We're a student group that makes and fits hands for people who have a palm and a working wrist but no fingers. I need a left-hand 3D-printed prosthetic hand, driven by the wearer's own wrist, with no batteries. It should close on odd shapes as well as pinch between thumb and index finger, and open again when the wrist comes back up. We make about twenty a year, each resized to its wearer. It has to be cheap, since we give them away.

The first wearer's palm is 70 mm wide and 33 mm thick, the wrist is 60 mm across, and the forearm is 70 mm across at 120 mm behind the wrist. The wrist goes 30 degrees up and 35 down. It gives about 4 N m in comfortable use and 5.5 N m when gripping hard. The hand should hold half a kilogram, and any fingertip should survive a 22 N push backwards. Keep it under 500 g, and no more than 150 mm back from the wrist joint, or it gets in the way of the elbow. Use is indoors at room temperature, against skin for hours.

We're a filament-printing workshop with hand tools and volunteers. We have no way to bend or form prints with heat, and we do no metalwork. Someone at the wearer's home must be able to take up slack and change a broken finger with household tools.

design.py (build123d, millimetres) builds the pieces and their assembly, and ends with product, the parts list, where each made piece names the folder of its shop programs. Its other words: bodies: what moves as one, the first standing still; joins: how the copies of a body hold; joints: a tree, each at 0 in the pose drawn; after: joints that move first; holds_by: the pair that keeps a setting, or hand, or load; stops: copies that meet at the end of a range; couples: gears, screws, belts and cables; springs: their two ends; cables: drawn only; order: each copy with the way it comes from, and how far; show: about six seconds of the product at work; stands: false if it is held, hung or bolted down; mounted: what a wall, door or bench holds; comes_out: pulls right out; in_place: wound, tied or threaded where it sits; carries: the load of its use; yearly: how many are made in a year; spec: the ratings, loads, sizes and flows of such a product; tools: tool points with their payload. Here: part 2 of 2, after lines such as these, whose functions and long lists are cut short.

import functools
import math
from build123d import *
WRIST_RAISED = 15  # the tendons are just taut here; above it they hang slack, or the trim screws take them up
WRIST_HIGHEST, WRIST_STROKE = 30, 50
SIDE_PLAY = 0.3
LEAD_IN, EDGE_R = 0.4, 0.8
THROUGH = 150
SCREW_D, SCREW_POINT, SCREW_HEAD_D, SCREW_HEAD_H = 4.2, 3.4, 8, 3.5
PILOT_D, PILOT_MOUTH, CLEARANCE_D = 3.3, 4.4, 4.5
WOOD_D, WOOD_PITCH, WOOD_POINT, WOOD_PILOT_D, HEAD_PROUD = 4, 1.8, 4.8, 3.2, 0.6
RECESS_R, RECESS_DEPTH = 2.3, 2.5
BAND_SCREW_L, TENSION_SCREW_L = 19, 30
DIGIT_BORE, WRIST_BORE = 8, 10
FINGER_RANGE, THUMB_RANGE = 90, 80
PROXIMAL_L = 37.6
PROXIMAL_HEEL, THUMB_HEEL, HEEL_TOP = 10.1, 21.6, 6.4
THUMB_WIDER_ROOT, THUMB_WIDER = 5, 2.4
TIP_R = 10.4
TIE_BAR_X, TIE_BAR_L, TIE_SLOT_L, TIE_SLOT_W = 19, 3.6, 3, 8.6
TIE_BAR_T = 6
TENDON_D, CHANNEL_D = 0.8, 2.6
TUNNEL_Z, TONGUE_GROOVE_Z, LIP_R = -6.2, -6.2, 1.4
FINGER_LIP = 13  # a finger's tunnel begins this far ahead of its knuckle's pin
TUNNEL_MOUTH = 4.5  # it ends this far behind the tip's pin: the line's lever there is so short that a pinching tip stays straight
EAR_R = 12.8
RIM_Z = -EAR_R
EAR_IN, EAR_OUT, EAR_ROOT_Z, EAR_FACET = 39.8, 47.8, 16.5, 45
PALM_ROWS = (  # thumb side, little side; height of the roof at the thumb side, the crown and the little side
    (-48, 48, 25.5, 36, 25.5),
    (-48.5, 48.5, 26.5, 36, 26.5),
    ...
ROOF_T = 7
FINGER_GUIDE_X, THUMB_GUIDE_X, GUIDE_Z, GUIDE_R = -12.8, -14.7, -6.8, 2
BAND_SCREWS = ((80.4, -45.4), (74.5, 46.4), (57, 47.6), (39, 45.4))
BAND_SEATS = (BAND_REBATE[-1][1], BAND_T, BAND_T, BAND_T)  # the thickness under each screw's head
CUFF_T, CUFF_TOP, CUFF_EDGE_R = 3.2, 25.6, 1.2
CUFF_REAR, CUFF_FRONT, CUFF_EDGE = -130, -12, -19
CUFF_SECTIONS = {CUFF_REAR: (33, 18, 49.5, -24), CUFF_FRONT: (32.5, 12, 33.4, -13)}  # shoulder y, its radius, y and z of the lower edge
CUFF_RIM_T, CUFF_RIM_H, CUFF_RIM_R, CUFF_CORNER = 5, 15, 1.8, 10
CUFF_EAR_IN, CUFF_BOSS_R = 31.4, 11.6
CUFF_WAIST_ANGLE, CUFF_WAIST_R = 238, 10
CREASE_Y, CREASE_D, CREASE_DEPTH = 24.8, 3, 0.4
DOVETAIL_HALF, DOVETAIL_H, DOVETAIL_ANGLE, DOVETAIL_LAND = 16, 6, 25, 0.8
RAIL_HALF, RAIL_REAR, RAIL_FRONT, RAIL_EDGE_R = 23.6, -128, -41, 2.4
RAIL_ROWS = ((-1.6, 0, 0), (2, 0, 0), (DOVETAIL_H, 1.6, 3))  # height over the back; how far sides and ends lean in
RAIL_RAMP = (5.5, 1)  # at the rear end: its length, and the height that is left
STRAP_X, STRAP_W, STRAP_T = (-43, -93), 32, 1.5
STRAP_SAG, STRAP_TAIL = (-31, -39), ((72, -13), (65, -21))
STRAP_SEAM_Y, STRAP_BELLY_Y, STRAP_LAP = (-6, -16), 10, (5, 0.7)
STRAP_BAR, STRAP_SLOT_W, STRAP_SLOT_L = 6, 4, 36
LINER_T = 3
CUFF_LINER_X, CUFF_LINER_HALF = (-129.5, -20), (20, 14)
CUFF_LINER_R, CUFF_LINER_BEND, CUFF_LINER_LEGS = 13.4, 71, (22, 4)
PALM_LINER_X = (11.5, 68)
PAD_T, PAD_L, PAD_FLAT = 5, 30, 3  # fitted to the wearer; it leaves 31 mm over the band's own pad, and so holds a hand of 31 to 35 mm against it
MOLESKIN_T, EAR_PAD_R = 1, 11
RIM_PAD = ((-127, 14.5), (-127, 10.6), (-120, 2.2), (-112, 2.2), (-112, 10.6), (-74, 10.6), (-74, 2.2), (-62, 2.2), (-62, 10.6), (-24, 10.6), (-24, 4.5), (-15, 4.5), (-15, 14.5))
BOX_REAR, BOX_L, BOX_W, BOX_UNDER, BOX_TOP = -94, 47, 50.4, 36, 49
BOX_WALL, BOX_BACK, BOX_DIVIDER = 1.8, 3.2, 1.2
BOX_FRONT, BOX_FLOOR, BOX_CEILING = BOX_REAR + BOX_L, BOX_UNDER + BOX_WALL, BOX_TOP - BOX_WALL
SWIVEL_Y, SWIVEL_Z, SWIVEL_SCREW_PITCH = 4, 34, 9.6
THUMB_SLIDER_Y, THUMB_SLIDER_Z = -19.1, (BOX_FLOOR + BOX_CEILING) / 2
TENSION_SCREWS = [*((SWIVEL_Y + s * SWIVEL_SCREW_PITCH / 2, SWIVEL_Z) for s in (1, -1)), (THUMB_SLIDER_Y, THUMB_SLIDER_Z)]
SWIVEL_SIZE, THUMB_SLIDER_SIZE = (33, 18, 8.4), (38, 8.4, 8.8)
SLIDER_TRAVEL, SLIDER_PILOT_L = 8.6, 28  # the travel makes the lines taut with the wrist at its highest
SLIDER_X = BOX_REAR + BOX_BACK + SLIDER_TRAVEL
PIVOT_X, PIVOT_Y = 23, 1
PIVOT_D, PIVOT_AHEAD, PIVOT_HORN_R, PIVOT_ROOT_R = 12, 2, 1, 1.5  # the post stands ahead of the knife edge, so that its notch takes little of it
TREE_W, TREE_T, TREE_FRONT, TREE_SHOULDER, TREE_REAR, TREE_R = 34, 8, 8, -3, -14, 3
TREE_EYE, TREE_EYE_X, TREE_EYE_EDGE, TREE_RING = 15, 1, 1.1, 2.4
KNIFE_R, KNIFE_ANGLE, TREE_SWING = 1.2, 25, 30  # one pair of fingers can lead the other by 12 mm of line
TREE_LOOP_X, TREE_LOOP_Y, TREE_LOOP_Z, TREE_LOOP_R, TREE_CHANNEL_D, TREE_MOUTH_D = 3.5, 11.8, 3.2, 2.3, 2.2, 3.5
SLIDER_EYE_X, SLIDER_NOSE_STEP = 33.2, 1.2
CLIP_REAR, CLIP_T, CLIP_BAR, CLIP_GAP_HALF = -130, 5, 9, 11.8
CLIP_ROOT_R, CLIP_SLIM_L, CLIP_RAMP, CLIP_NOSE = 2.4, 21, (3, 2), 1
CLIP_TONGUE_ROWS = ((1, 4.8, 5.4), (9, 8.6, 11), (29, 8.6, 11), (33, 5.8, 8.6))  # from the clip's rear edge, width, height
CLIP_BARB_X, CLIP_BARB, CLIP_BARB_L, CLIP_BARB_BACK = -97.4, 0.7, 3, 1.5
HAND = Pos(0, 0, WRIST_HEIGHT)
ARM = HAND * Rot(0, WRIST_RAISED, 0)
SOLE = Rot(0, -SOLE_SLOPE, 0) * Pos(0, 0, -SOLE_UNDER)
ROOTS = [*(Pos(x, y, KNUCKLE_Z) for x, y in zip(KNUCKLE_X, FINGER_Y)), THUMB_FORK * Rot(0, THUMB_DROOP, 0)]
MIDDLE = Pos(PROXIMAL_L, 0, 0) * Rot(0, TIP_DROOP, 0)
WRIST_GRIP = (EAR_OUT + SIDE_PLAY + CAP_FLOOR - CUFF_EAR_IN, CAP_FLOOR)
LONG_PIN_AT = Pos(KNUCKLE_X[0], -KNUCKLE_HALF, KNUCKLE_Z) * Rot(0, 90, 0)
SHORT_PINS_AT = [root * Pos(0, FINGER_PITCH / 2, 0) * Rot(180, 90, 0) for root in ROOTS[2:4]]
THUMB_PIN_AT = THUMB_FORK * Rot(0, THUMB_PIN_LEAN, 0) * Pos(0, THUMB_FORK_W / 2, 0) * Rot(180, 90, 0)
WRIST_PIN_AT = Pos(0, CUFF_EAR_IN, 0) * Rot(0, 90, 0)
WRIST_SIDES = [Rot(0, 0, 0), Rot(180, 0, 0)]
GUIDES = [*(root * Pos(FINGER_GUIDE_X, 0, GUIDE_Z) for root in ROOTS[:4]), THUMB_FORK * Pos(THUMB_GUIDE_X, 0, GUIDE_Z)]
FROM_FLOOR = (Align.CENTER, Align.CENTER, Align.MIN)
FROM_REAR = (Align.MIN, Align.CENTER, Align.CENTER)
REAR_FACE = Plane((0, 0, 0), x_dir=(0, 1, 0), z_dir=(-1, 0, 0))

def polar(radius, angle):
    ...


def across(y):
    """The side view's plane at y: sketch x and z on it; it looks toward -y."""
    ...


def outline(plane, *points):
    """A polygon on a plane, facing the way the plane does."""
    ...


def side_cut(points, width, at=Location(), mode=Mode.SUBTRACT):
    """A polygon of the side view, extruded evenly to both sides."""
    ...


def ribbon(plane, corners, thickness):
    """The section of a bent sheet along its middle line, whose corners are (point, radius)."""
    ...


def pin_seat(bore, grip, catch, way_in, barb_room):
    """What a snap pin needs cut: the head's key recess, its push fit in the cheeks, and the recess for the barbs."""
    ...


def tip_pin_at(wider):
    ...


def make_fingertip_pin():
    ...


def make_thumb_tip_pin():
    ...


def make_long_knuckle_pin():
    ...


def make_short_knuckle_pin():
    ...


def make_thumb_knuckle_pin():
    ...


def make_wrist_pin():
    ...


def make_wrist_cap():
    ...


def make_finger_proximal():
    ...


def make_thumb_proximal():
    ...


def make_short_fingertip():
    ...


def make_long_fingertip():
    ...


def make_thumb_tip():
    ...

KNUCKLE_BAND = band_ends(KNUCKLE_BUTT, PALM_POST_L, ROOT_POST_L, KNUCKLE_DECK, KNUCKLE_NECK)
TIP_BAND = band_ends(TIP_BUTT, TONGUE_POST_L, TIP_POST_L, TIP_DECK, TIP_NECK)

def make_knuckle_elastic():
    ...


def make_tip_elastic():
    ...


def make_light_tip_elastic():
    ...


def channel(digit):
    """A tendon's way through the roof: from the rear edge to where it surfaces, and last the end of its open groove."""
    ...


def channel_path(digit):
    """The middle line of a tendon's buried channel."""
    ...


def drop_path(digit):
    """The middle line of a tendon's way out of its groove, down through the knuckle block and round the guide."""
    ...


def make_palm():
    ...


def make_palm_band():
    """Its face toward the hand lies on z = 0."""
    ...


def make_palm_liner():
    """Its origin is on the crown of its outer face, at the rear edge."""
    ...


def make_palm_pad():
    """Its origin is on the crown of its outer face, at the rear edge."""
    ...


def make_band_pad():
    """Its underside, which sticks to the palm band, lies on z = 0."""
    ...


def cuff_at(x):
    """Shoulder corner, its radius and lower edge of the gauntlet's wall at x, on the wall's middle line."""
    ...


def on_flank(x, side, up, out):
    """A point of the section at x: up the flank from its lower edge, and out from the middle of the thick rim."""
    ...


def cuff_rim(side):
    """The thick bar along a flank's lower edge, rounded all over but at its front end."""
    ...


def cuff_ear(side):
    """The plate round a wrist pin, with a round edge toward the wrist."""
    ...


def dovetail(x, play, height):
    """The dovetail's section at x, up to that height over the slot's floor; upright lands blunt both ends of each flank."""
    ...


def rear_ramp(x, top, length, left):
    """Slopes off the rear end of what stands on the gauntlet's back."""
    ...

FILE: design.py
def make_gauntlet():
    """Its sole lies on z = 0."""
    with BuildPart() as cuff:
        for x in CUFF_SECTIONS:
            shoulder, radius, edge = cuff_at(x)
            right = [(shoulder, radius), (edge + (shoulder - edge).normalized() * (CUFF_RIM_H - 3), 0)]
            add(ribbon(Plane.YZ.offset(x), [*((Vector(-p.X, p.Y), r) for p, r in right[::-1]), *right], CUFF_T))
        loft(ruled=True)
        fillet(cuff.faces().sort_by(Axis.X)[0].edges().sort_by(Axis.Z)[2:], CUFF_EDGE_R)
        for side in (1, -1):
            # thick lower rim with two strap slots
            add(cuff_rim(side))
            for x in STRAP_X:
                rear, front = (Vector(x + dx, *tuple(on_flank(x + dx, side, STRAP_BAR + STRAP_SLOT_W / 2, 0))[:2]) for dx in (-STRAP_W / 2, STRAP_W / 2))
                rise = on_flank(x, side, 1, 0) - on_flank(x, side, 0, 0)
                with BuildSketch(Plane((rear + front) / 2, x_dir=front - rear, z_dir=(front - rear).cross(Vector(0, rise.X, rise.Y)))):
                    SlotOverall(STRAP_SLOT_L, STRAP_SLOT_W)
                extrude(amount=CUFF_RIM_T, both=True, mode=Mode.SUBTRACT)
        # the front edge is set back above the ears
        with BuildSketch(Plane.XZ) as profile:
            with Locations((CUFF_EDGE, EAR_R - 2)):
                Rectangle(THROUGH, THROUGH, align=Align.MIN)
            fillet(profile.vertices().sort_by_distance((CUFF_EDGE, EAR_R))[0], CUFF_CORNER / 2)
        extrude(amount=THROUGH, both=True, mode=Mode.SUBTRACT)
        # ears, each with a boss toward the palm's ear and a keyed seat for the pin
        add([cuff_ear(side) for side in (1, -1)])
        for side in WRIST_SIDES:
            with BuildSketch(Plane(side * across(EAR_IN - SIDE_PLAY).location)):
                Circle(CUFF_BOSS_R)
            extrude(amount=CUFF_RIM_T)
            add(side * WRIST_PIN_AT * pin_seat(WRIST_BORE, *WRIST_GRIP, 1, 0), mode=Mode.SUBTRACT)
        # a waist that runs into the ears from below
        waist = polar(EAR_R + CUFF_WAIST_R, CUFF_WAIST_ANGLE)
        with BuildSketch(Plane.XZ):
            with BuildLine():
                ear = CenterArc((0, 0), EAR_R, CUFF_WAIST_ANGLE, 270 - CUFF_WAIST_ANGLE)
                hollow = CenterArc(waist, CUFF_WAIST_R, CUFF_WAIST_ANGLE - 180, 180)
                Polyline(hollow @ 1, (0, waist.Y), ear @ 1)
            make_face()
        extrude(amount=THROUGH, both=True, mode=Mode.SUBTRACT)
        # rails of the dovetail slot, shut toward the hand, with a notch each side for the clip's barbs
        for z, inset, ramp in RAIL_ROWS:
            add(outline(Plane.XY.offset(CUFF_TOP + z), *((x, s * (RAIL_HALF - inset)) for x, s in ((RAIL_REAR + ramp, -1), (RAIL_FRONT - ramp, -1), (RAIL_FRONT - ramp, 1), (RAIL_REAR + ramp, 1)))))
        loft(ruled=True)
        fillet(cuff.faces().sort_by(Axis.Z)[-1].edges(), RAIL_EDGE_R)
        rear_ramp(RAIL_REAR, DOVETAIL_H, *RAIL_RAMP)
        extrude(dovetail(BOX_FRONT, 0, DOVETAIL_H), CUFF_REAR - BOX_FRONT, mode=Mode.SUBTRACT)
        notch = ((-CLIP_BARB_BACK, 0.05), (0, -CLIP_BARB), (CLIP_BARB_L + 1, 0.05))
        loft([dovetail(CLIP_BARB_X + x, play, CLIP_T - 1) for x, play in notch], ruled=True, mode=Mode.SUBTRACT)
        # a shallow crease beside each rail
        with BuildSketch(Plane.YZ):
            with Locations(*((s * CREASE_Y, CUFF_TOP + CREASE_D / 2 - CREASE_DEPTH) for s in (1, -1))):
                Circle(CREASE_D / 2)
        extrude(amount=-THROUGH, mode=Mode.SUBTRACT)
    with BuildPart() as gauntlet:
        add(SOLE.inverse() * cuff.part)
        split(bisect_by=Plane.XY)
    return gauntlet.part


def make_gauntlet_liner():
    """Its outer face lies on z = 0."""
    (rear, front), (wide, narrow), (long_leg, short_leg) = CUFF_LINER_X, CUFF_LINER_HALF, CUFF_LINER_LEGS
    middle = CUFF_LINER_R + LINER_T / 2
    reach, fold = middle * math.tan(math.radians(CUFF_LINER_BEND / 2)), Vector(front - rear, narrow - wide)
    corner = Vector(reach, -LINER_T / 2)
    with BuildPart() as liner:
        rear_end = Plane((rear, wide, 0), x_dir=(-fold.Y, fold.X, 0), z_dir=fold)
        hem = corner + polar(reach + long_leg, -CUFF_LINER_BEND)
        extrude(ribbon(rear_end, [(Vector(-1, corner.Y), 0), (corner, middle), (hem, 0)], LINER_T), fold.length, dir=fold.normalized())
        leg = Plane(rear_end.location * Pos(hem) * Rot(0, 0, -CUFF_LINER_BEND) * Plane.XZ.location)
        extrude(outline(leg, (0, 0), (0, fold.length), (short_leg - long_leg, fold.length)), LINER_T, both=True, mode=Mode.SUBTRACT)
        mirror(about=Plane.XZ)
        extrude(outline(Plane.XY, (rear, -wide), (front, -narrow), (front, narrow), (rear, wide)), -LINER_T)
    return liner.part


def rim_pad(side):
    """Moleskin on the inner face of a flank's lower rim."""
    inner = -CUFF_RIM_T / 2 - 0.05
    corners = ((0, inner), (0, inner - MOLESKIN_T), (CUFF_RIM_H + 1, inner - MOLESKIN_T), (CUFF_RIM_H + 1, inner))
    with BuildPart() as pad:
        loft([outline(Plane.YZ.offset(x), *(on_flank(x, side, *corner) for corner in corners)) for x in CUFF_SECTIONS], ruled=True)
        side_cut([(x, on_flank(x, side, up, inner).Y) for x, up in RIM_PAD], THROUGH, mode=Mode.INTERSECT)
    return pad.part


def make_left_rim_pad():
    return rim_pad(1)


def make_right_rim_pad():
    return rim_pad(-1)


def make_ear_pad():
    """Its face toward the ear lies on z = 0."""
    with BuildPart() as pad:
        Cylinder(EAR_PAD_R, MOLESKIN_T, align=FROM_FLOOR)
    return pad.part


def strap(k):
    """Sewn round the little-finger side's bar, led under the arm and through the thumb side's slot, and laid back on itself."""
    lie, turn = (CUFF_RIM_T + STRAP_T) / 2 + 0.1, STRAP_T
    over, (tail_y, tail_z), seam = STRAP_BAR + STRAP_SLOT_W / 2 - 0.7, STRAP_TAIL[k], STRAP_SEAM_Y[k]
    laps = []
    with BuildPart() as webbing:
        for x in (STRAP_X[k] - STRAP_W / 2, STRAP_X[k] + STRAP_W / 2):
            slope = cuff_at(x)[2].Y - cuff_at(STRAP_X[k])[2].Y
            sag = STRAP_SAG[k] + slope
            laps.append((x, sag - 1.6 * STRAP_T))
            add(ribbon(Plane.YZ.offset(x), [
                (on_flank(x, 1, -0.9, 2 - lie), 0), (on_flank(x, 1, -0.9, lie), turn), (on_flank(x, 1, over, lie), turn), (on_flank(x, 1, over, -lie), turn),
                (on_flank(x, 1, -3, -lie), 3), (Vector(STRAP_BELLY_Y - 0.5, sag), 26), (Vector(seam, sag), 18), (on_flank(x, -1, -1, -lie), 3),
                (on_flank(x, -1, over, -lie), turn), (on_flank(x, -1, over, lie), turn), (on_flank(x, -1, -3.5, lie), 4),
                (Vector(seam - 1, sag - STRAP_T - 0.3), 20), (Vector(STRAP_BELLY_Y, sag - STRAP_T - 0.3), 28), (Vector(tail_y, tail_z + slope), 0)], STRAP_T))
        loft(ruled=True)
        # the stitched lap between the hook and the loop half
        for x, z in laps:
            with BuildSketch(Plane.YZ.offset(x)):
                with Locations((seam + STRAP_LAP[0], z)):
                    SlotOverall(STRAP_LAP[0], 2 * STRAP_LAP[1])
        loft(ruled=True)
        # round tail
        run = Vector(0, tail_y - STRAP_BELLY_Y, tail_z - STRAP_SAG[k] + STRAP_T).normalized()
        edge = Vector(STRAP_W, 0, laps[1][1] - laps[0][1])
        with BuildSketch(Plane(Vector(STRAP_X[k], tail_y, tail_z) - run * (STRAP_W / 2 + 1), x_dir=run, z_dir=edge.cross(run))):
            Rectangle(STRAP_W, 2 * STRAP_W, align=(Align.MIN, Align.CENTER))
            Circle(STRAP_W / 2 + 0.5, mode=Mode.SUBTRACT)
        extrude(amount=STRAP_T, both=True, mode=Mode.SUBTRACT)
    return webbing.part


def make_front_strap():
    return strap(0)


def make_rear_strap():
    return strap(1)


# ---------------------------------------------------------------- tensioner

def make_tensioner_box():
    divider = THUMB_SLIDER_Y + THUMB_SLIDER_SIZE[1] / 2 + SIDE_PLAY + BOX_DIVIDER
    with BuildPart() as box:
        with BuildSketch(Plane.YZ.offset(BOX_REAR)):
            with Locations((0, BOX_UNDER)):
                RectangleRounded(BOX_W, BOX_TOP - BOX_UNDER, EDGE_R, align=(Align.CENTER, Align.MIN))
                Rectangle(2 * (DOVETAIL_HALF - SIDE_PLAY), BOX_UNDER - CUFF_TOP, align=(Align.CENTER, Align.MAX))
        extrude(amount=BOX_L)
        chamfer(box.edges().group_by(Axis.X)[0], LEAD_IN)
        loft([dovetail(x, play, DOVETAIL_H) for x, play in ((BOX_REAR, SIDE_PLAY), (BOX_FRONT - 1, SIDE_PLAY), (BOX_FRONT, SIDE_PLAY + 0.6))], ruled=True)
        # the whippletree's room, the swivel slider's channel under it, and the thumb slider's own guide
        with BuildSketch(Plane.YZ.offset(BOX_REAR + BOX_BACK)):
            with Locations((divider, BOX_FLOOR)):
                Rectangle(BOX_W / 2 - BOX_WALL - divider, BOX_CEILING - BOX_FLOOR, align=Align.MIN)
            for y, z, (_, wide, high) in ((SWIVEL_Y, SWIVEL_Z, SWIVEL_SIZE), (THUMB_SLIDER_Y, THUMB_SLIDER_Z, THUMB_SLIDER_SIZE)):
                with Locations((y, z)):
                    Rectangle(wide + 2 * SIDE_PLAY, high + 2 * SIDE_PLAY)
        extrude(amount=BOX_L, mode=Mode.SUBTRACT)
        with Locations(*(Pos(BOX_REAR, y, z) * REAR_FACE.location for y, z in TENSION_SCREWS)):
            CounterSinkHole(CLEARANCE_D / 2, SCREW_HEAD_D / 2 - HEAD_PROUD, BOX_BACK, 90)
    return box.part


def wedge(radius, angle, flank):
    """A V that opens toward -x by angle to each side, with a round point about the origin."""
    with BuildSketch() as vee:
        Circle(radius)
        root = polar(radius, 90 - angle)
        far = root + polar(flank, 180 - angle)
        Polygon((root.X, root.Y), (far.X, far.Y), (far.X, -far.Y), (root.X, -root.Y), align=None)
    return vee.sketch


def make_swivel_slider():
    with BuildPart() as slider:
        Box(*SWIVEL_SIZE, align=FROM_REAR)
        chamfer(slider.edges(), LEAD_IN)
        with BuildSketch(Plane((PIVOT_X, PIVOT_Y, SWIVEL_SIZE[2] / 2))) as post:
            with Locations((PIVOT_AHEAD, 0)):
                Circle(PIVOT_D / 2)
            add(wedge(KNIFE_R + 0.1, KNIFE_ANGLE + TREE_SWING, PIVOT_D), mode=Mode.SUBTRACT)
            fillet(post.vertices().group_by(Axis.X)[0], PIVOT_HORN_R)
        extrude(amount=TREE_T + 0.6)
        fillet(slider.faces().filter_by(Plane.XY).sort_by(Axis.Z)[1].inner_wires()[0].edges(), PIVOT_ROOT_R)
        with Locations(REAR_FACE):
            with GridLocations(SWIVEL_SCREW_PITCH, 0, 2, 1):
                CounterSinkHole(WOOD_PILOT_D / 2, PILOT_MOUTH / 2, SLIDER_PILOT_L, 90)
    return slider.part


def make_whippletree():
    """Its origin is on the knife edge that rocks in the post's notch."""
    with BuildPart() as tree:
        with BuildSketch() as plan:
            Polygon((TREE_FRONT, -TREE_W / 2), (TREE_FRONT, TREE_W / 2), (TREE_SHOULDER, TREE_W / 2), (TREE_REAR, 0), (TREE_SHOULDER, -TREE_W / 2), align=None)
            fillet(plan.vertices(), TREE_R)
            with Locations((TREE_EYE_X, 0)):
                Circle(TREE_EYE / 2 + TREE_RING)
                Circle(TREE_EYE / 2, mode=Mode.SUBTRACT)
            add(wedge(KNIFE_R, KNIFE_ANGLE, TREE_EYE / 2 + TREE_RING))
        extrude(amount=TREE_T)
        chamfer(tree.faces().sort_by(Axis.Z)[0].inner_wires()[0].edges(), TREE_EYE_EDGE)  # clears the post's root
        # each pair's line slides through a U channel, whose mouths flare so that it pulls from beside the knife edge
        for y in (TREE_LOOP_Y, -TREE_LOOP_Y):
            with BuildSketch(Plane.YZ.offset(TREE_LOOP_X)):
                with Locations((y + TREE_LOOP_R, TREE_LOOP_Z)):
                    Circle(TREE_CHANNEL_D / 2)
            revolve(axis=Axis((TREE_LOOP_X, y, 0), (0, 0, 1)), revolution_arc=180, mode=Mode.SUBTRACT)
            with Locations(*(Plane((TREE_LOOP_X, y + side * TREE_LOOP_R, TREE_LOOP_Z), z_dir=(1, 0, 0)) for side in (1, -1))):
                Cone(TREE_CHANNEL_D / 2, TREE_MOUTH_D / 2, TREE_FRONT - TREE_LOOP_X, align=FROM_FLOOR, mode=Mode.SUBTRACT)
    return tree.part


def make_thumb_slider():
    with BuildPart() as slider:
        Box(*THUMB_SLIDER_SIZE, align=FROM_REAR)
        chamfer(slider.edges(), LEAD_IN)
        with Locations(REAR_FACE):
            CounterSinkHole(WOOD_PILOT_D / 2, PILOT_MOUTH / 2, SLIDER_PILOT_L, 90)
        # the eye, in a nose that is thinned so that the line's loop clears the guide
        with Locations(Plane.XZ.shift_origin((SLIDER_EYE_X, 0, 0))):
            Hole(CHANNEL_D / 2)
        with Locations(*((SLIDER_EYE_X - CHANNEL_D, side * THUMB_SLIDER_SIZE[1] / 2, 0) for side in (1, -1))):
            Box(THROUGH, 2 * SLIDER_NOSE_STEP, THROUGH, align=FROM_REAR, mode=Mode.SUBTRACT)
    return slider.part


def make_retention_clip():
    length = BOX_REAR - CLIP_REAR - 0.2
    with BuildPart() as clip:
        extrude(dovetail(CLIP_REAR, SIDE_PLAY, CLIP_T), length)
        chamfer(clip.edges().group_by(Axis.X)[-1].sort_by(Axis.Z)[-1], CLIP_NOSE)
        rear_ramp(CLIP_REAR, CLIP_T, *CLIP_RAMP)
        barb = ((-CLIP_BARB_BACK, 0.05), (0, -CLIP_BARB), (CLIP_BARB_L, 0.05))
        loft([dovetail(CLIP_BARB_X + x, SIDE_PLAY + play, CLIP_T - 1.4) for x, play in barb], ruled=True)
        with BuildSketch(Plane.XY.offset(CUFF_TOP)):
            with Locations((CLIP_REAR + CLIP_BAR, 0)):
                RectangleRounded(length, 2 * CLIP_GAP_HALF, CLIP_ROOT_R, align=(Align.MIN, Align.CENTER))
        extrude(amount=CLIP_T, mode=Mode.SUBTRACT)
        # the prongs are slimmed under the rails, so that they spring
        with BuildSketch(Plane.XY.offset(CUFF_TOP)):
            with Locations(*((CLIP_REAR + CLIP_BAR, side * (DOVETAIL_HALF - SIDE_PLAY + CLIP_T)) for side in (1, -1))):
                RectangleRounded(CLIP_SLIM_L, 2 * CLIP_T, CLIP_ROOT_R, align=(Align.MIN, Align.CENTER))
        extrude(amount=CLIP_T, mode=Mode.SUBTRACT)
        # raised tongue, the finger grip
        for x, wide, high in CLIP_TONGUE_ROWS:
            with BuildSketch(Plane.YZ.offset(CLIP_REAR + x)) as section:
                with Locations((0, CUFF_TOP)):
                    Rectangle(wide, high, align=(Align.CENTER, Align.MIN))
                fillet(section.vertices().group_by(Axis.Y)[-1], wide / 3)
        loft(ruled=True)
    return clip.part


def cross_recess(top):
    for turn in (0, 90):
        side_cut([(-RECESS_R, top), (-0.6, top - RECESS_DEPTH), (0.6, top - RECESS_DEPTH), (RECESS_R, top)], 1, Rot(0, 0, turn))


def make_band_screw():
    with BuildPart() as screw:
        with BuildSketch(Plane.XZ) as half:
            Polygon((0, -BAND_SCREW_L), (0.4, -BAND_SCREW_L), (SCREW_D / 2, SCREW_POINT - BAND_SCREW_L), (SCREW_D / 2, 0), (SCREW_HEAD_D / 2, 0), (SCREW_HEAD_D / 2, SCREW_HEAD_H), (0, SCREW_HEAD_H), align=None)
            fillet(half.vertices().group_by(Axis.Y)[-1].sort_by(Axis.X)[-1], 1.9)
        revolve(axis=Axis.Z)
        cross_recess(SCREW_HEAD_H)
    return screw.part


def make_tension_screw():
    """Its origin is on the flat top of its head."""
    with BuildPart() as screw:
        with BuildSketch(Plane.XZ):
            Polygon((0, -TENSION_SCREW_L), (0.15, -TENSION_SCREW_L), (WOOD_D / 2, WOOD_POINT - TENSION_SCREW_L), (WOOD_D / 2, (WOOD_D - SCREW_HEAD_D) / 2), (SCREW_HEAD_D / 2, 0), (0, 0), align=None)
        revolve(axis=Axis.Z)
        cross_recess(0)
        for turn in (45, 135):  # the Pozidriv's ticks
            side_cut([(-2.6, 0), (0, -1), (2.6, 0)], 0.4, Rot(0, 0, turn))
    return screw.part


# ---------------------------------------------------------------- assembly

DIGITS = ("index", "middle", "ring", "little", "thumb")
KNUCKLES = [HAND * root for root in ROOTS]
MIDDLES = [knuckle * MIDDLE for knuckle in KNUCKLES]
SWIVEL = ARM * Pos(SLIDER_X, SWIVEL_Y, SWIVEL_Z)
THUMB_SLIDER = ARM * Pos(SLIDER_X, THUMB_SLIDER_Y, THUMB_SLIDER_Z)
TREE = SWIVEL * Pos(PIVOT_X, PIVOT_Y, SWIVEL_SIZE[2] / 2 + 0.1)
ROOF = HAND * Pos(0, 0, PALM_ROWS[0][3] - ROOF_T)

if __name__ == "__main__":
    finger_proximal, short_tip, long_tip = make_finger_proximal(), make_short_fingertip(), make_long_fingertip()
    tip_pin, short_pin, wrist_pin, wrist_cap = make_fingertip_pin(), make_short_knuckle_pin(), make_wrist_pin(), make_wrist_cap()
    knuckle_elastic, tip_elastic, light_tip_elastic = make_knuckle_elastic(), make_tip_elastic(), make_light_tip_elastic()
    band_screw, tension_screw, ear_pad = make_band_screw(), make_tension_screw(), make_ear_pad()
    assembly = Compound(children=[
        ARM * SOLE * make_gauntlet(),  # Gauntlet-1
        ARM * Pos(0, 0, CUFF_TOP - CUFF_T) * make_gauntlet_liner(),  # Gauntlet liner-1
        ARM * make_left_rim_pad(),  # Left rim pad-1
        ARM * make_right_rim_pad(),  # Right rim pad-1
        *[ARM * side * Pos(0, CUFF_EAR_IN, 0) * Rot(90, 0, 0) * ear_pad for side in WRIST_SIDES],  # Ear pad
        ARM * make_front_strap(),  # Front strap-1
        ARM * make_rear_strap(),  # Rear strap-1
        ARM * make_tensioner_box(),  # Tensioner box-1
        ARM * make_retention_clip(),  # Retention clip-1
        SWIVEL * make_swivel_slider(),  # Swivel slider-1
        TREE * make_whippletree(),  # Whippletree-1
        THUMB_SLIDER * make_thumb_slider(),  # Thumb slider-1
        *[ARM * Pos(BOX_REAR - HEAD_PROUD, y, z) * Rot(0, -90, 0) * tension_screw for y, z in TENSION_SCREWS],  # Tension screw
        *[ARM * side * WRIST_PIN_AT * wrist_pin for side in WRIST_SIDES],  # Wrist pin
        *[ARM * side * Pos(0, EAR_OUT + SIDE_PLAY, 0) * Rot(-90, 0, 0) * wrist_cap for side in WRIST_SIDES],  # Wrist cap
        HAND * make_palm(),  # Palm-1
        ROOF * Pos(PALM_LINER_X[0], 0, 0) * make_palm_liner(),  # Palm liner-1
        ROOF * Pos(PALM_LINER_X[1] - PAD_L, 0, -LINER_T) * make_palm_pad(),  # Palm pad-1
        HAND * Pos(0, 0, RIM_Z) * make_palm_band(),  # Palm band-1
        HAND * Pos(0, 0, RIM_Z) * make_band_pad(),  # Band pad-1
        *[HAND * Pos(x, y, RIM_Z - seat) * Rot(180, 0, 0) * band_screw for (x, y), seat in zip(BAND_SCREWS, BAND_SEATS)],  # Band screw
        HAND * LONG_PIN_AT * make_long_knuckle_pin(),  # Long knuckle pin-1
        *[HAND * place * short_pin for place in SHORT_PINS_AT],  # Short knuckle pin
        HAND * THUMB_PIN_AT * make_thumb_knuckle_pin(),  # Thumb knuckle pin-1
        *[place * finger_proximal for place in KNUCKLES[:4]],  # Finger proximal
        KNUCKLES[4] * make_thumb_proximal(),  # Thumb proximal-1
        *[MIDDLES[k] * short_tip for k in (0, 3)],  # Short fingertip
        *[MIDDLES[k] * long_tip for k in (1, 2)],  # Long fingertip
        MIDDLES[4] * make_thumb_tip(),  # Thumb tip-1
        *[place * tip_pin_at(0) * tip_pin for place in MIDDLES[:4]],  # Fingertip pin
        MIDDLES[4] * tip_pin_at(THUMB_WIDER) * make_thumb_tip_pin(),  # Thumb tip pin-1
        *[place * knuckle_elastic for place in KNUCKLES],  # Knuckle elastic
        *[MIDDLES[k] * tip_elastic for k in (0, 1, 4)],  # Tip elastic
        *[MIDDLES[k] * light_tip_elastic for k in (2, 3)],  # Light tip elastic
    ])


def spot(frame, *point):
    return [round(v, 3) for v in (frame * Pos(*point)).position]


def heading(frame, *way):
    return [round(v, 5) for v in (frame * Pos(*way)).position - frame.position]


def printed(name, colour):
    return {name: {"folder": name.lower().replace(" ", "_"), "material": "PLA", "finish": colour + " plastic"}}


PINK, BEIGE, BLUE, VIOLET, CREAM = "#d987b0", "#dfb4a4", "#4f86c6", "#6468c8", "#eedcd2"
PROXIMALS = [*(f"Finger proximal-{k}" for k in (1, 2, 3, 4)), "Thumb proximal-1"]
TIPS = ["Short fingertip-1", "Long fingertip-1", "Long fingertip-2", "Short fingertip-2", "Thumb tip-1"]
TIP_PINS = [*(f"Fingertip pin-{k}" for k in (1, 2, 3, 4)), "Thumb tip pin-1"]
TIP_ELASTICS = ["Tip elastic-1", "Tip elastic-2", "Light tip elastic-1", "Light tip elastic-2", "Tip elastic-3"]
CLIP_OUT, THREAD_IN = BOX_REAR - CLIP_REAR, TENSION_SCREW_L - HEAD_PROUD - BOX_BACK - SLIDER_TRAVEL
SLIDERS = {"swivel slider": SWIVEL, "thumb slider": THUMB_SLIDER}
TRIMMED = ("swivel slider", "swivel slider", "thumb slider")
RANGES = [FINGER_RANGE] * 4 + [THUMB_RANGE]
GRASP_AT, GRASP_NEWTONS = (100, -20, -45), 22  # the load that a finger withstands
# The five runs cross 31 mm above the wrist axis, so a full grip pulls 36 N in each. Friction of 0.15 over 170 degrees of bends leaves 23 N
# at a knuckle: 270 N mm after its band, 3.4 N at a finger's pad and 4.3 N at the thumb's. Bare pads, with a friction of 0.3, then hold 5.4 N.
WRIST_TORQUE, KNUCKLE_TORQUE = 5500, 242  # N mm: a full grip, and what a knuckle must give at least
PUSH_X = 62  # where the hand pushes on the palm band
# The fingers' lines are tied taut and the thumb's is trimmed 1 mm slack; the stroke draws 27 mm from each run.
# The pads of thumb and index meet first. The thumb presses on until it stands across the middle finger's way, while the whippletree rocks and
# ring and little finger curl up; once those are home, the rest of the stroke squeezes. Here each joint turns evenly to that three-point pinch
PINCH = ((FINGER_RANGE, 2), (FINGER_RANGE, 11.5), (FINGER_RANGE, 84), (FINGER_RANGE, 82), (76, 1))  # knuckle, tip joint
TREE_IN_PINCH = 27


def tendon_run(k):
    """One run, from the palm's rear edge to the knot on the tie bar."""
    base, tip = f"{DIGITS[k]} proximal", f"{DIGITS[k]} tip"
    floor = TUNNEL_Z - (CHANNEL_D - TENDON_D) / 2
    rear, front, under, over = TIE_BAR_X - TENDON_D / 2, TIE_BAR_X + TIE_BAR_L + TENDON_D / 2, -TIP_R - TENDON_D / 2, TIE_BAR_T - TIP_R + TENDON_D / 2
    knot = (rear, (under + over) / 2)
    in_palm = [channel(k)[0], *(channel_path(k) @ (n / 12) for n in range(1, 12)), *(drop_path(k)[0] @ u for u in (0, 0.5, 1))]
    return [*(["palm", spot(HAND, *point)] for point in in_palm),
            *(["palm", spot(HAND * GUIDES[k] * Rot(0, -angle, 0), -GUIDE_R - TENDON_D / 2, 0, 0)] for angle in (0, 35, 70)),
            *([base, spot(KNUCKLES[k], x, 0, floor)] for x in (THUMB_HEEL if k == 4 else FINGER_LIP, PROXIMAL_L - TUNNEL_MOUTH)),
            *([tip, spot(MIDDLES[k], x, 0, z)] for x, z in (knot, (rear, over), (front, over), (front, under), (rear, under), knot))]


def paired_line(first, side):
    """One line from a fingertip, through the whippletree, to the next fingertip."""
    bend, leg = [polar(TREE_LOOP_R, angle) for angle in (270, 225, 180, 135, 90)], Vector(TREE_FRONT - TREE_LOOP_X, 0)
    loop = [bend[0] + leg, *bend, bend[-1] + leg]
    return [*tendon_run(first)[::-1], *(["whippletree", spot(TREE, TREE_LOOP_X + p.X, side * TREE_LOOP_Y + p.Y, TREE_LOOP_Z)] for p in loop), *tendon_run(first + 1)]


def thumb_line():
    """The thumb's own line, from its loop through the slider's eye."""
    nose, half = THUMB_SLIDER_SIZE[0] + TENDON_D / 2, THUMB_SLIDER_SIZE[1] / 2 - SLIDER_NOSE_STEP + TENDON_D / 2
    loop = ((nose, 0), (nose, half), (SLIDER_EYE_X, half), (SLIDER_EYE_X, -half), (nose, -half), (nose + TENDON_D, 0))
    return [*(["thumb slider", spot(THUMB_SLIDER, x, y, 0)] for x, y in loop), *tendon_run(4)]


FORWARD, BACKWARD = heading(ARM, 1, 0, 0), heading(ARM, -1, 0, 0)
ELASTICS = {name: {"bought": f"dental elastic band 5/16 in (7.9 mm), {pull}, latex-free", "material": "rubber", "finish": "#d8d2c4 rubber", "grams": grams}
            for name, pull, grams in (("Knuckle elastic", "6.5 oz (1.8 N)", 0.05), ("Tip elastic", "12 oz (3.3 N)", 0.1), ("Light tip elastic", "6.5 oz (1.8 N)", 0.05))}
STRAP = {"bought": f"hook-and-loop strap {STRAP_W} wide, nylon, cut to length", "material": "fabric", "finish": "black fabric", "grams": 7}
MOLESKIN = {"bought": f"self-adhesive moleskin {MOLESKIN_T} thick, cut to shape", "material": "fabric", "finish": "black fabric", "grams": 0.2}

product = {
    "name": "Wrist-driven printed prosthetic hand, left",
    "yearly": 20,  # a student group, each hand sized to its wearer
    "pieces": {
        **printed("Palm", PINK), **printed("Gauntlet", VIOLET), **printed("Palm band", CREAM),
        **printed("Finger proximal", BEIGE), **printed("Thumb proximal", BEIGE), **printed("Tensioner box", BEIGE),
        **printed("Short fingertip", BLUE), **printed("Long fingertip", BLUE), **printed("Thumb tip", BLUE),  # their pads are brushed with rubber
        **printed("Fingertip pin", BLUE), **printed("Thumb tip pin", BLUE), **printed("Wrist pin", BLUE), **printed("Wrist cap", BLUE),
        **printed("Long knuckle pin", BLUE), **printed("Short knuckle pin", BLUE), **printed("Thumb knuckle pin", BLUE),
        **printed("Whippletree", BLUE), **printed("Swivel slider", BLUE), **printed("Thumb slider", BLUE), **printed("Retention clip", BLUE),
        "Palm liner": {"folder": "palm_liner", "material": "foam", "finish": "black foam"},
        "Palm pad": {"folder": "palm_pad", "material": "foam", "finish": "black foam"},
        "Band pad": {"folder": "band_pad", "material": "foam", "finish": "black foam"},
        "Gauntlet liner": {"folder": "gauntlet_liner", "material": "foam", "finish": "black foam"},
        "Tension screw": {"bought": f"WOOD {WOOD_D}x{TENSION_SCREW_L}", "finish": "stainless steel"},
        "Band screw": {"bought": f"TAPPING {SCREW_D}x{BAND_SCREW_L}", "finish": "zinc steel"},
        **ELASTICS, "Front strap": STRAP, "Rear strap": STRAP,
        "Ear pad": MOLESKIN, "Left rim pad": MOLESKIN, "Right rim pad": MOLESKIN,
    },
    "bodies": {
        "gauntlet": ["Gauntlet-1"],
        "palm": ["Palm-1", "Palm liner-1", "Palm pad-1", "Palm band-1", "Band pad-1", "Long knuckle pin-1", "Short knuckle pin-1", "Short knuckle pin-2", "Thumb knuckle pin-1",
                 *(f"Band screw-{k}" for k in (1, 2, 3, 4)), *(f"Knuckle elastic-{k + 1}" for k in range(5))],
        **{f"{digit} proximal": [PROXIMALS[k], TIP_ELASTICS[k]] for k, digit in enumerate(DIGITS)},
        **{f"{digit} tip": [TIPS[k], TIP_PINS[k]] for k, digit in enumerate(DIGITS)},
        "swivel slider": ["Swivel slider-1"], "whippletree": ["Whippletree-1"], "thumb slider": ["Thumb slider-1"], "clip": ["Retention clip-1"],
        **{f"trim screw {k}": [f"Tension screw-{k}"] for k in (1, 2, 3)},
    },
    "joins": [
        ["Gauntlet liner-1", "Gauntlet-1", "glue"], ["Palm liner-1", "Palm-1", "glue"], ["Palm pad-1", "Palm liner-1", "glue"],  # self-adhesive foam
        ["Band pad-1", "Palm band-1", "glue"], *([pad, "Gauntlet-1", "glue"] for pad in ("Left rim pad-1", "Right rim pad-1", "Ear pad-1", "Ear pad-2")),  # the last four are self-adhesive moleskin
        ["Front strap-1", "Gauntlet-1", "sew"], ["Rear strap-1", "Gauntlet-1", "sew"],  # each is sewn to itself round a bar, and shut by hook and loop
        *([f"Wrist cap-{k}", f"Wrist pin-{k}", "snap"] for k in (1, 2)),
        *([pin, "Palm-1", "snap"] for pin in ("Long knuckle pin-1", "Short knuckle pin-1", "Short knuckle pin-2", "Thumb knuckle pin-1")),
        *([pin, tip, "snap"] for pin, tip in zip(TIP_PINS, TIPS)),
    ],
    "joints": [
        {"name": "wrist", "type": "hinge", "on": "gauntlet", "moves": "palm", "at": spot(HAND, 0, 0, 0), "axis": [0, 1, 0], "range": [WRIST_RAISED - WRIST_HIGHEST, WRIST_STROKE], "holds_by": "hand"},
        *({"name": f"{digit} knuckle", "type": "hinge", "on": "palm", "moves": f"{digit} proximal", "at": spot(KNUCKLES[k], 0, 0, 0), "axis": heading(KNUCKLES[k], 0, 1, 0), "range": [0, RANGES[k]]} for k, digit in enumerate(DIGITS)),
        *({"name": f"{digit} tip joint", "type": "hinge", "on": f"{digit} proximal", "moves": f"{digit} tip", "at": spot(MIDDLES[k], 0, 0, 0), "axis": heading(MIDDLES[k], 0, 1, 0), "range": [0, RANGES[k]]} for k, digit in enumerate(DIGITS)),
        {"name": "clip", "type": "slide", "on": "gauntlet", "moves": "clip", "at": spot(ARM, CLIP_BARB_X, 0, CUFF_TOP + CLIP_T / 2), "axis": BACKWARD, "range": [0, CLIP_OUT], "comes_out": True,
         "holds_by": ["Retention clip-1", "Gauntlet-1"]},
        # The lines draw each slider forward until its screws' heads bear on the box; each turn of a screw takes up one pitch of line.
        *({"name": name, "type": "slide", "on": "gauntlet", "moves": name, "at": spot(place, 0, 0, 0), "axis": BACKWARD, "range": [0, SLIDER_TRAVEL], "holds_by": "load",
           "after": {"clip": CLIP_OUT}} for name, place in SLIDERS.items()),
        *({"name": f"trim {k}", "type": "screw", "on": slider, "moves": f"trim screw {k}", "at": spot(ARM, BOX_REAR, *at), "axis": FORWARD, "pitch": WOOD_PITCH,
           "range": [math.floor(360 * way / WOOD_PITCH) for way in (-THREAD_IN, SLIDER_TRAVEL)], "comes_out": True,
           "after": {"clip": CLIP_OUT, slider: SLIDER_TRAVEL}} for k, slider, at in zip((1, 2, 3), TRIMMED, TENSION_SCREWS)),
        {"name": "balance", "type": "hinge", "on": "swivel slider", "moves": "whippletree", "at": spot(TREE, 0, 0, TREE_T / 2), "axis": heading(TREE, 0, 0, 1), "range": [-TREE_SWING, TREE_SWING], "holds_by": "load"},
    ],
    "stops": [
        *({"joint": f"{digit} knuckle", "at": 0, "between": [PROXIMALS[k], "Palm-1"]} for k, digit in enumerate(DIGITS)),
        *({"joint": f"{digit} tip joint", "at": 0, "between": [TIPS[k], PROXIMALS[k]]} for k, digit in enumerate(DIGITS)),
        *({"joint": slider, "at": 0, "between": [f"Tension screw-{k}", "Tensioner box-1"]} for k, slider in zip((1, 3), SLIDERS)),
        *({"joint": slider, "at": SLIDER_TRAVEL, "between": [f"{slider.capitalize()}-1", "Tensioner box-1"]} for slider in SLIDERS),
        *({"joint": "balance", "at": side * TREE_SWING, "between": ["Whippletree-1", "Swivel slider-1"]} for side in (1, -1)),
    ],
    "couples": [
        *({"follows": f"{digit} knuckle", "drive": "wrist", "ratio": PINCH[k][0] / WRIST_STROKE, "cable": True} for k, digit in enumerate(DIGITS)),
        *({"follows": f"{digit} tip joint", "drive": "wrist", "ratio": PINCH[k][1] / WRIST_STROKE, "cable": True} for k, digit in enumerate(DIGITS)),
        {"follows": "balance", "drive": "wrist", "ratio": TREE_IN_PINCH / WRIST_STROKE, "cable": True},
    ],
    "springs": [
        *({"copy": f"Knuckle elastic-{k + 1}", "from": ["palm", spot(KNUCKLES[k], *KNUCKLE_BAND[0])], "to": [f"{digit} proximal", spot(KNUCKLES[k], *KNUCKLE_BAND[1])]} for k, digit in enumerate(DIGITS)),
        *({"copy": TIP_ELASTICS[k], "from": [f"{digit} proximal", spot(MIDDLES[k], *TIP_BAND[0])], "to": [f"{digit} tip", spot(MIDDLES[k], *TIP_BAND[1])]} for k, digit in enumerate(DIGITS)),
    ],
    # Body powered: no supply, motor, board or wire. The three lines are braided fishing line of 445 N, knotted and sealed with cyanoacrylate.
    "cables": [{"d": TENDON_D, "finish": "#2f7fd0 plastic", "through": through} for through in (
        paired_line(0, -1), paired_line(2, 1), thumb_line())],
    "order": [
        {"put": ["Palm-1"]},
        {"put": ["Palm liner-1"], "from": [0, 0, -1], "travel": 50},
        {"put": ["Palm pad-1"], "from": [0, 0, -1], "travel": 50},
        *({"group": digit, "steps": [
            {"put": [PROXIMALS[k]]},
            {"put": [TIPS[k]], "from": heading(MIDDLES[k], 1, 0, 0), "travel": 30},
            {"put": [TIP_PINS[k]], "from": heading(MIDDLES[k], 0, 1, 0), "travel": 25}]} for k, digit in enumerate(DIGITS)),
        {"put": ["@index"], "from": [1, 0, 0], "travel": 30},
        {"put": ["@middle"], "from": [1, 0, 0], "travel": 110},
        {"put": ["Long knuckle pin-1"], "from": [0, -1, 0], "travel": 50},
        {"put": ["@ring"], "from": [1, 0, 0], "travel": 120},
        {"put": ["Short knuckle pin-1"], "from": [0, 1, 0], "travel": 50},
        {"put": ["@little"], "from": [1, 0, 0], "travel": 130},
        {"put": ["Short knuckle pin-2"], "from": [0, 1, 0], "travel": 30},
        {"put": ["@thumb"], "from": heading(KNUCKLES[4], 1, 0, 0), "travel": 30},
        {"put": ["Thumb knuckle pin-1"], "from": heading(KNUCKLES[4], 0, 1, 0), "travel": 30},
        {"group": "cuff", "steps": [
            {"put": ["Gauntlet-1"]}, {"put": ["Gauntlet liner-1"], "from": heading(ARM, 0, 0, -1), "travel": 55},
            {"put": ["Left rim pad-1"], "from": [0, -1, 0], "travel": 15}, {"put": ["Right rim pad-1"], "from": [0, 1, 0], "travel": 15}]},
        {"put": ["@cuff"], "from": BACKWARD, "travel": 40},
        {"put": ["Wrist pin-1"], "from": [0, -1, 0], "travel": 26},
        {"put": ["Wrist pin-2"], "from": [0, 1, 0], "travel": 26},
        {"put": ["Wrist cap-1"], "from": [0, 1, 0], "travel": 15},
        {"put": ["Wrist cap-2"], "from": [0, -1, 0], "travel": 15},
        {"put": ["Ear pad-1"], "from": [0, -1, 0], "travel": 26},
        {"put": ["Ear pad-2"], "from": [0, 1, 0], "travel": 26},
        # The lines are threaded through the whippletree before the box goes over it, and tied at the tips once the bands are on
        {"group": "balance", "steps": [{"put": ["Swivel slider-1"]}, {"put": ["Whippletree-1"], "from": heading(ARM, 0, 0, 1), "travel": 15}]},
        {"group": "tensioner", "steps": [
            {"put": ["Tensioner box-1"]}, {"put": ["@balance"], "from": FORWARD, "travel": 45}, {"put": ["Thumb slider-1"], "from": FORWARD, "travel": 45},
            {"put": [f"Tension screw-{k}" for k in (1, 2, 3)], "from": BACKWARD, "travel": 35}]},
        {"put": ["@tensioner"], "from": BACKWARD, "travel": 90},
        {"put": ["Retention clip-1"], "from": BACKWARD, "travel": 40},
        {"put": [*(f"Knuckle elastic-{k + 1}" for k in range(5)), *TIP_ELASTICS], "in_place": "opened"},  # stretched over the posts
        {"group": "floor", "steps": [{"put": ["Palm band-1"]}, {"put": ["Band pad-1"], "from": [0, 0, 1], "travel": 10}]},
        {"put": ["@floor"], "from": [0, 0, -1], "travel": 10},
        {"put": [f"Band screw-{k}" for k in (1, 2, 3, 4)], "from": [0, 0, -1], "travel": 25},
        {"put": ["Front strap-1", "Rear strap-1"], "in_place": "threaded"},
    ],
    "show": [
        {"move": {"wrist": 28}, "seconds": 1.4},
        {"move": {"wrist": 0}, "seconds": 1},
        {"move": {"wrist": WRIST_STROKE}, "seconds": 2},  # a pinch
        {"move": {"wrist": 0}, "seconds": 1.6},
    ],
    "tools": [{"on": "Palm-1", "at": spot(HAND, *GRASP_AT), "payload_kg": 0.5}],
    "carries": [{"on": ["Palm-1"], "newtons": GRASP_NEWTONS}],
    "spec": {
        "grams": 380,
        "size": [345, None, None],
        "work": [{"drive": "wrist", "by": "hand", "out": "index knuckle", "travel": FINGER_RANGE, "newtons": KNUCKLE_TORQUE}],
        "loads": [*({"on": tip, "newtons": GRASP_NEWTONS, "way": [0, 0, 1]} for tip in ("Long fingertip-1", "Short fingertip-2")),
                  {"on": "Palm band-1", "newtons": round(WRIST_TORQUE / PUSH_X), "way": [0, 0, -1], "at": spot(HAND, PUSH_X, 0, RIM_Z)}],
    },
    "stands": False,
    "mounted": ["Gauntlet-1"],
}
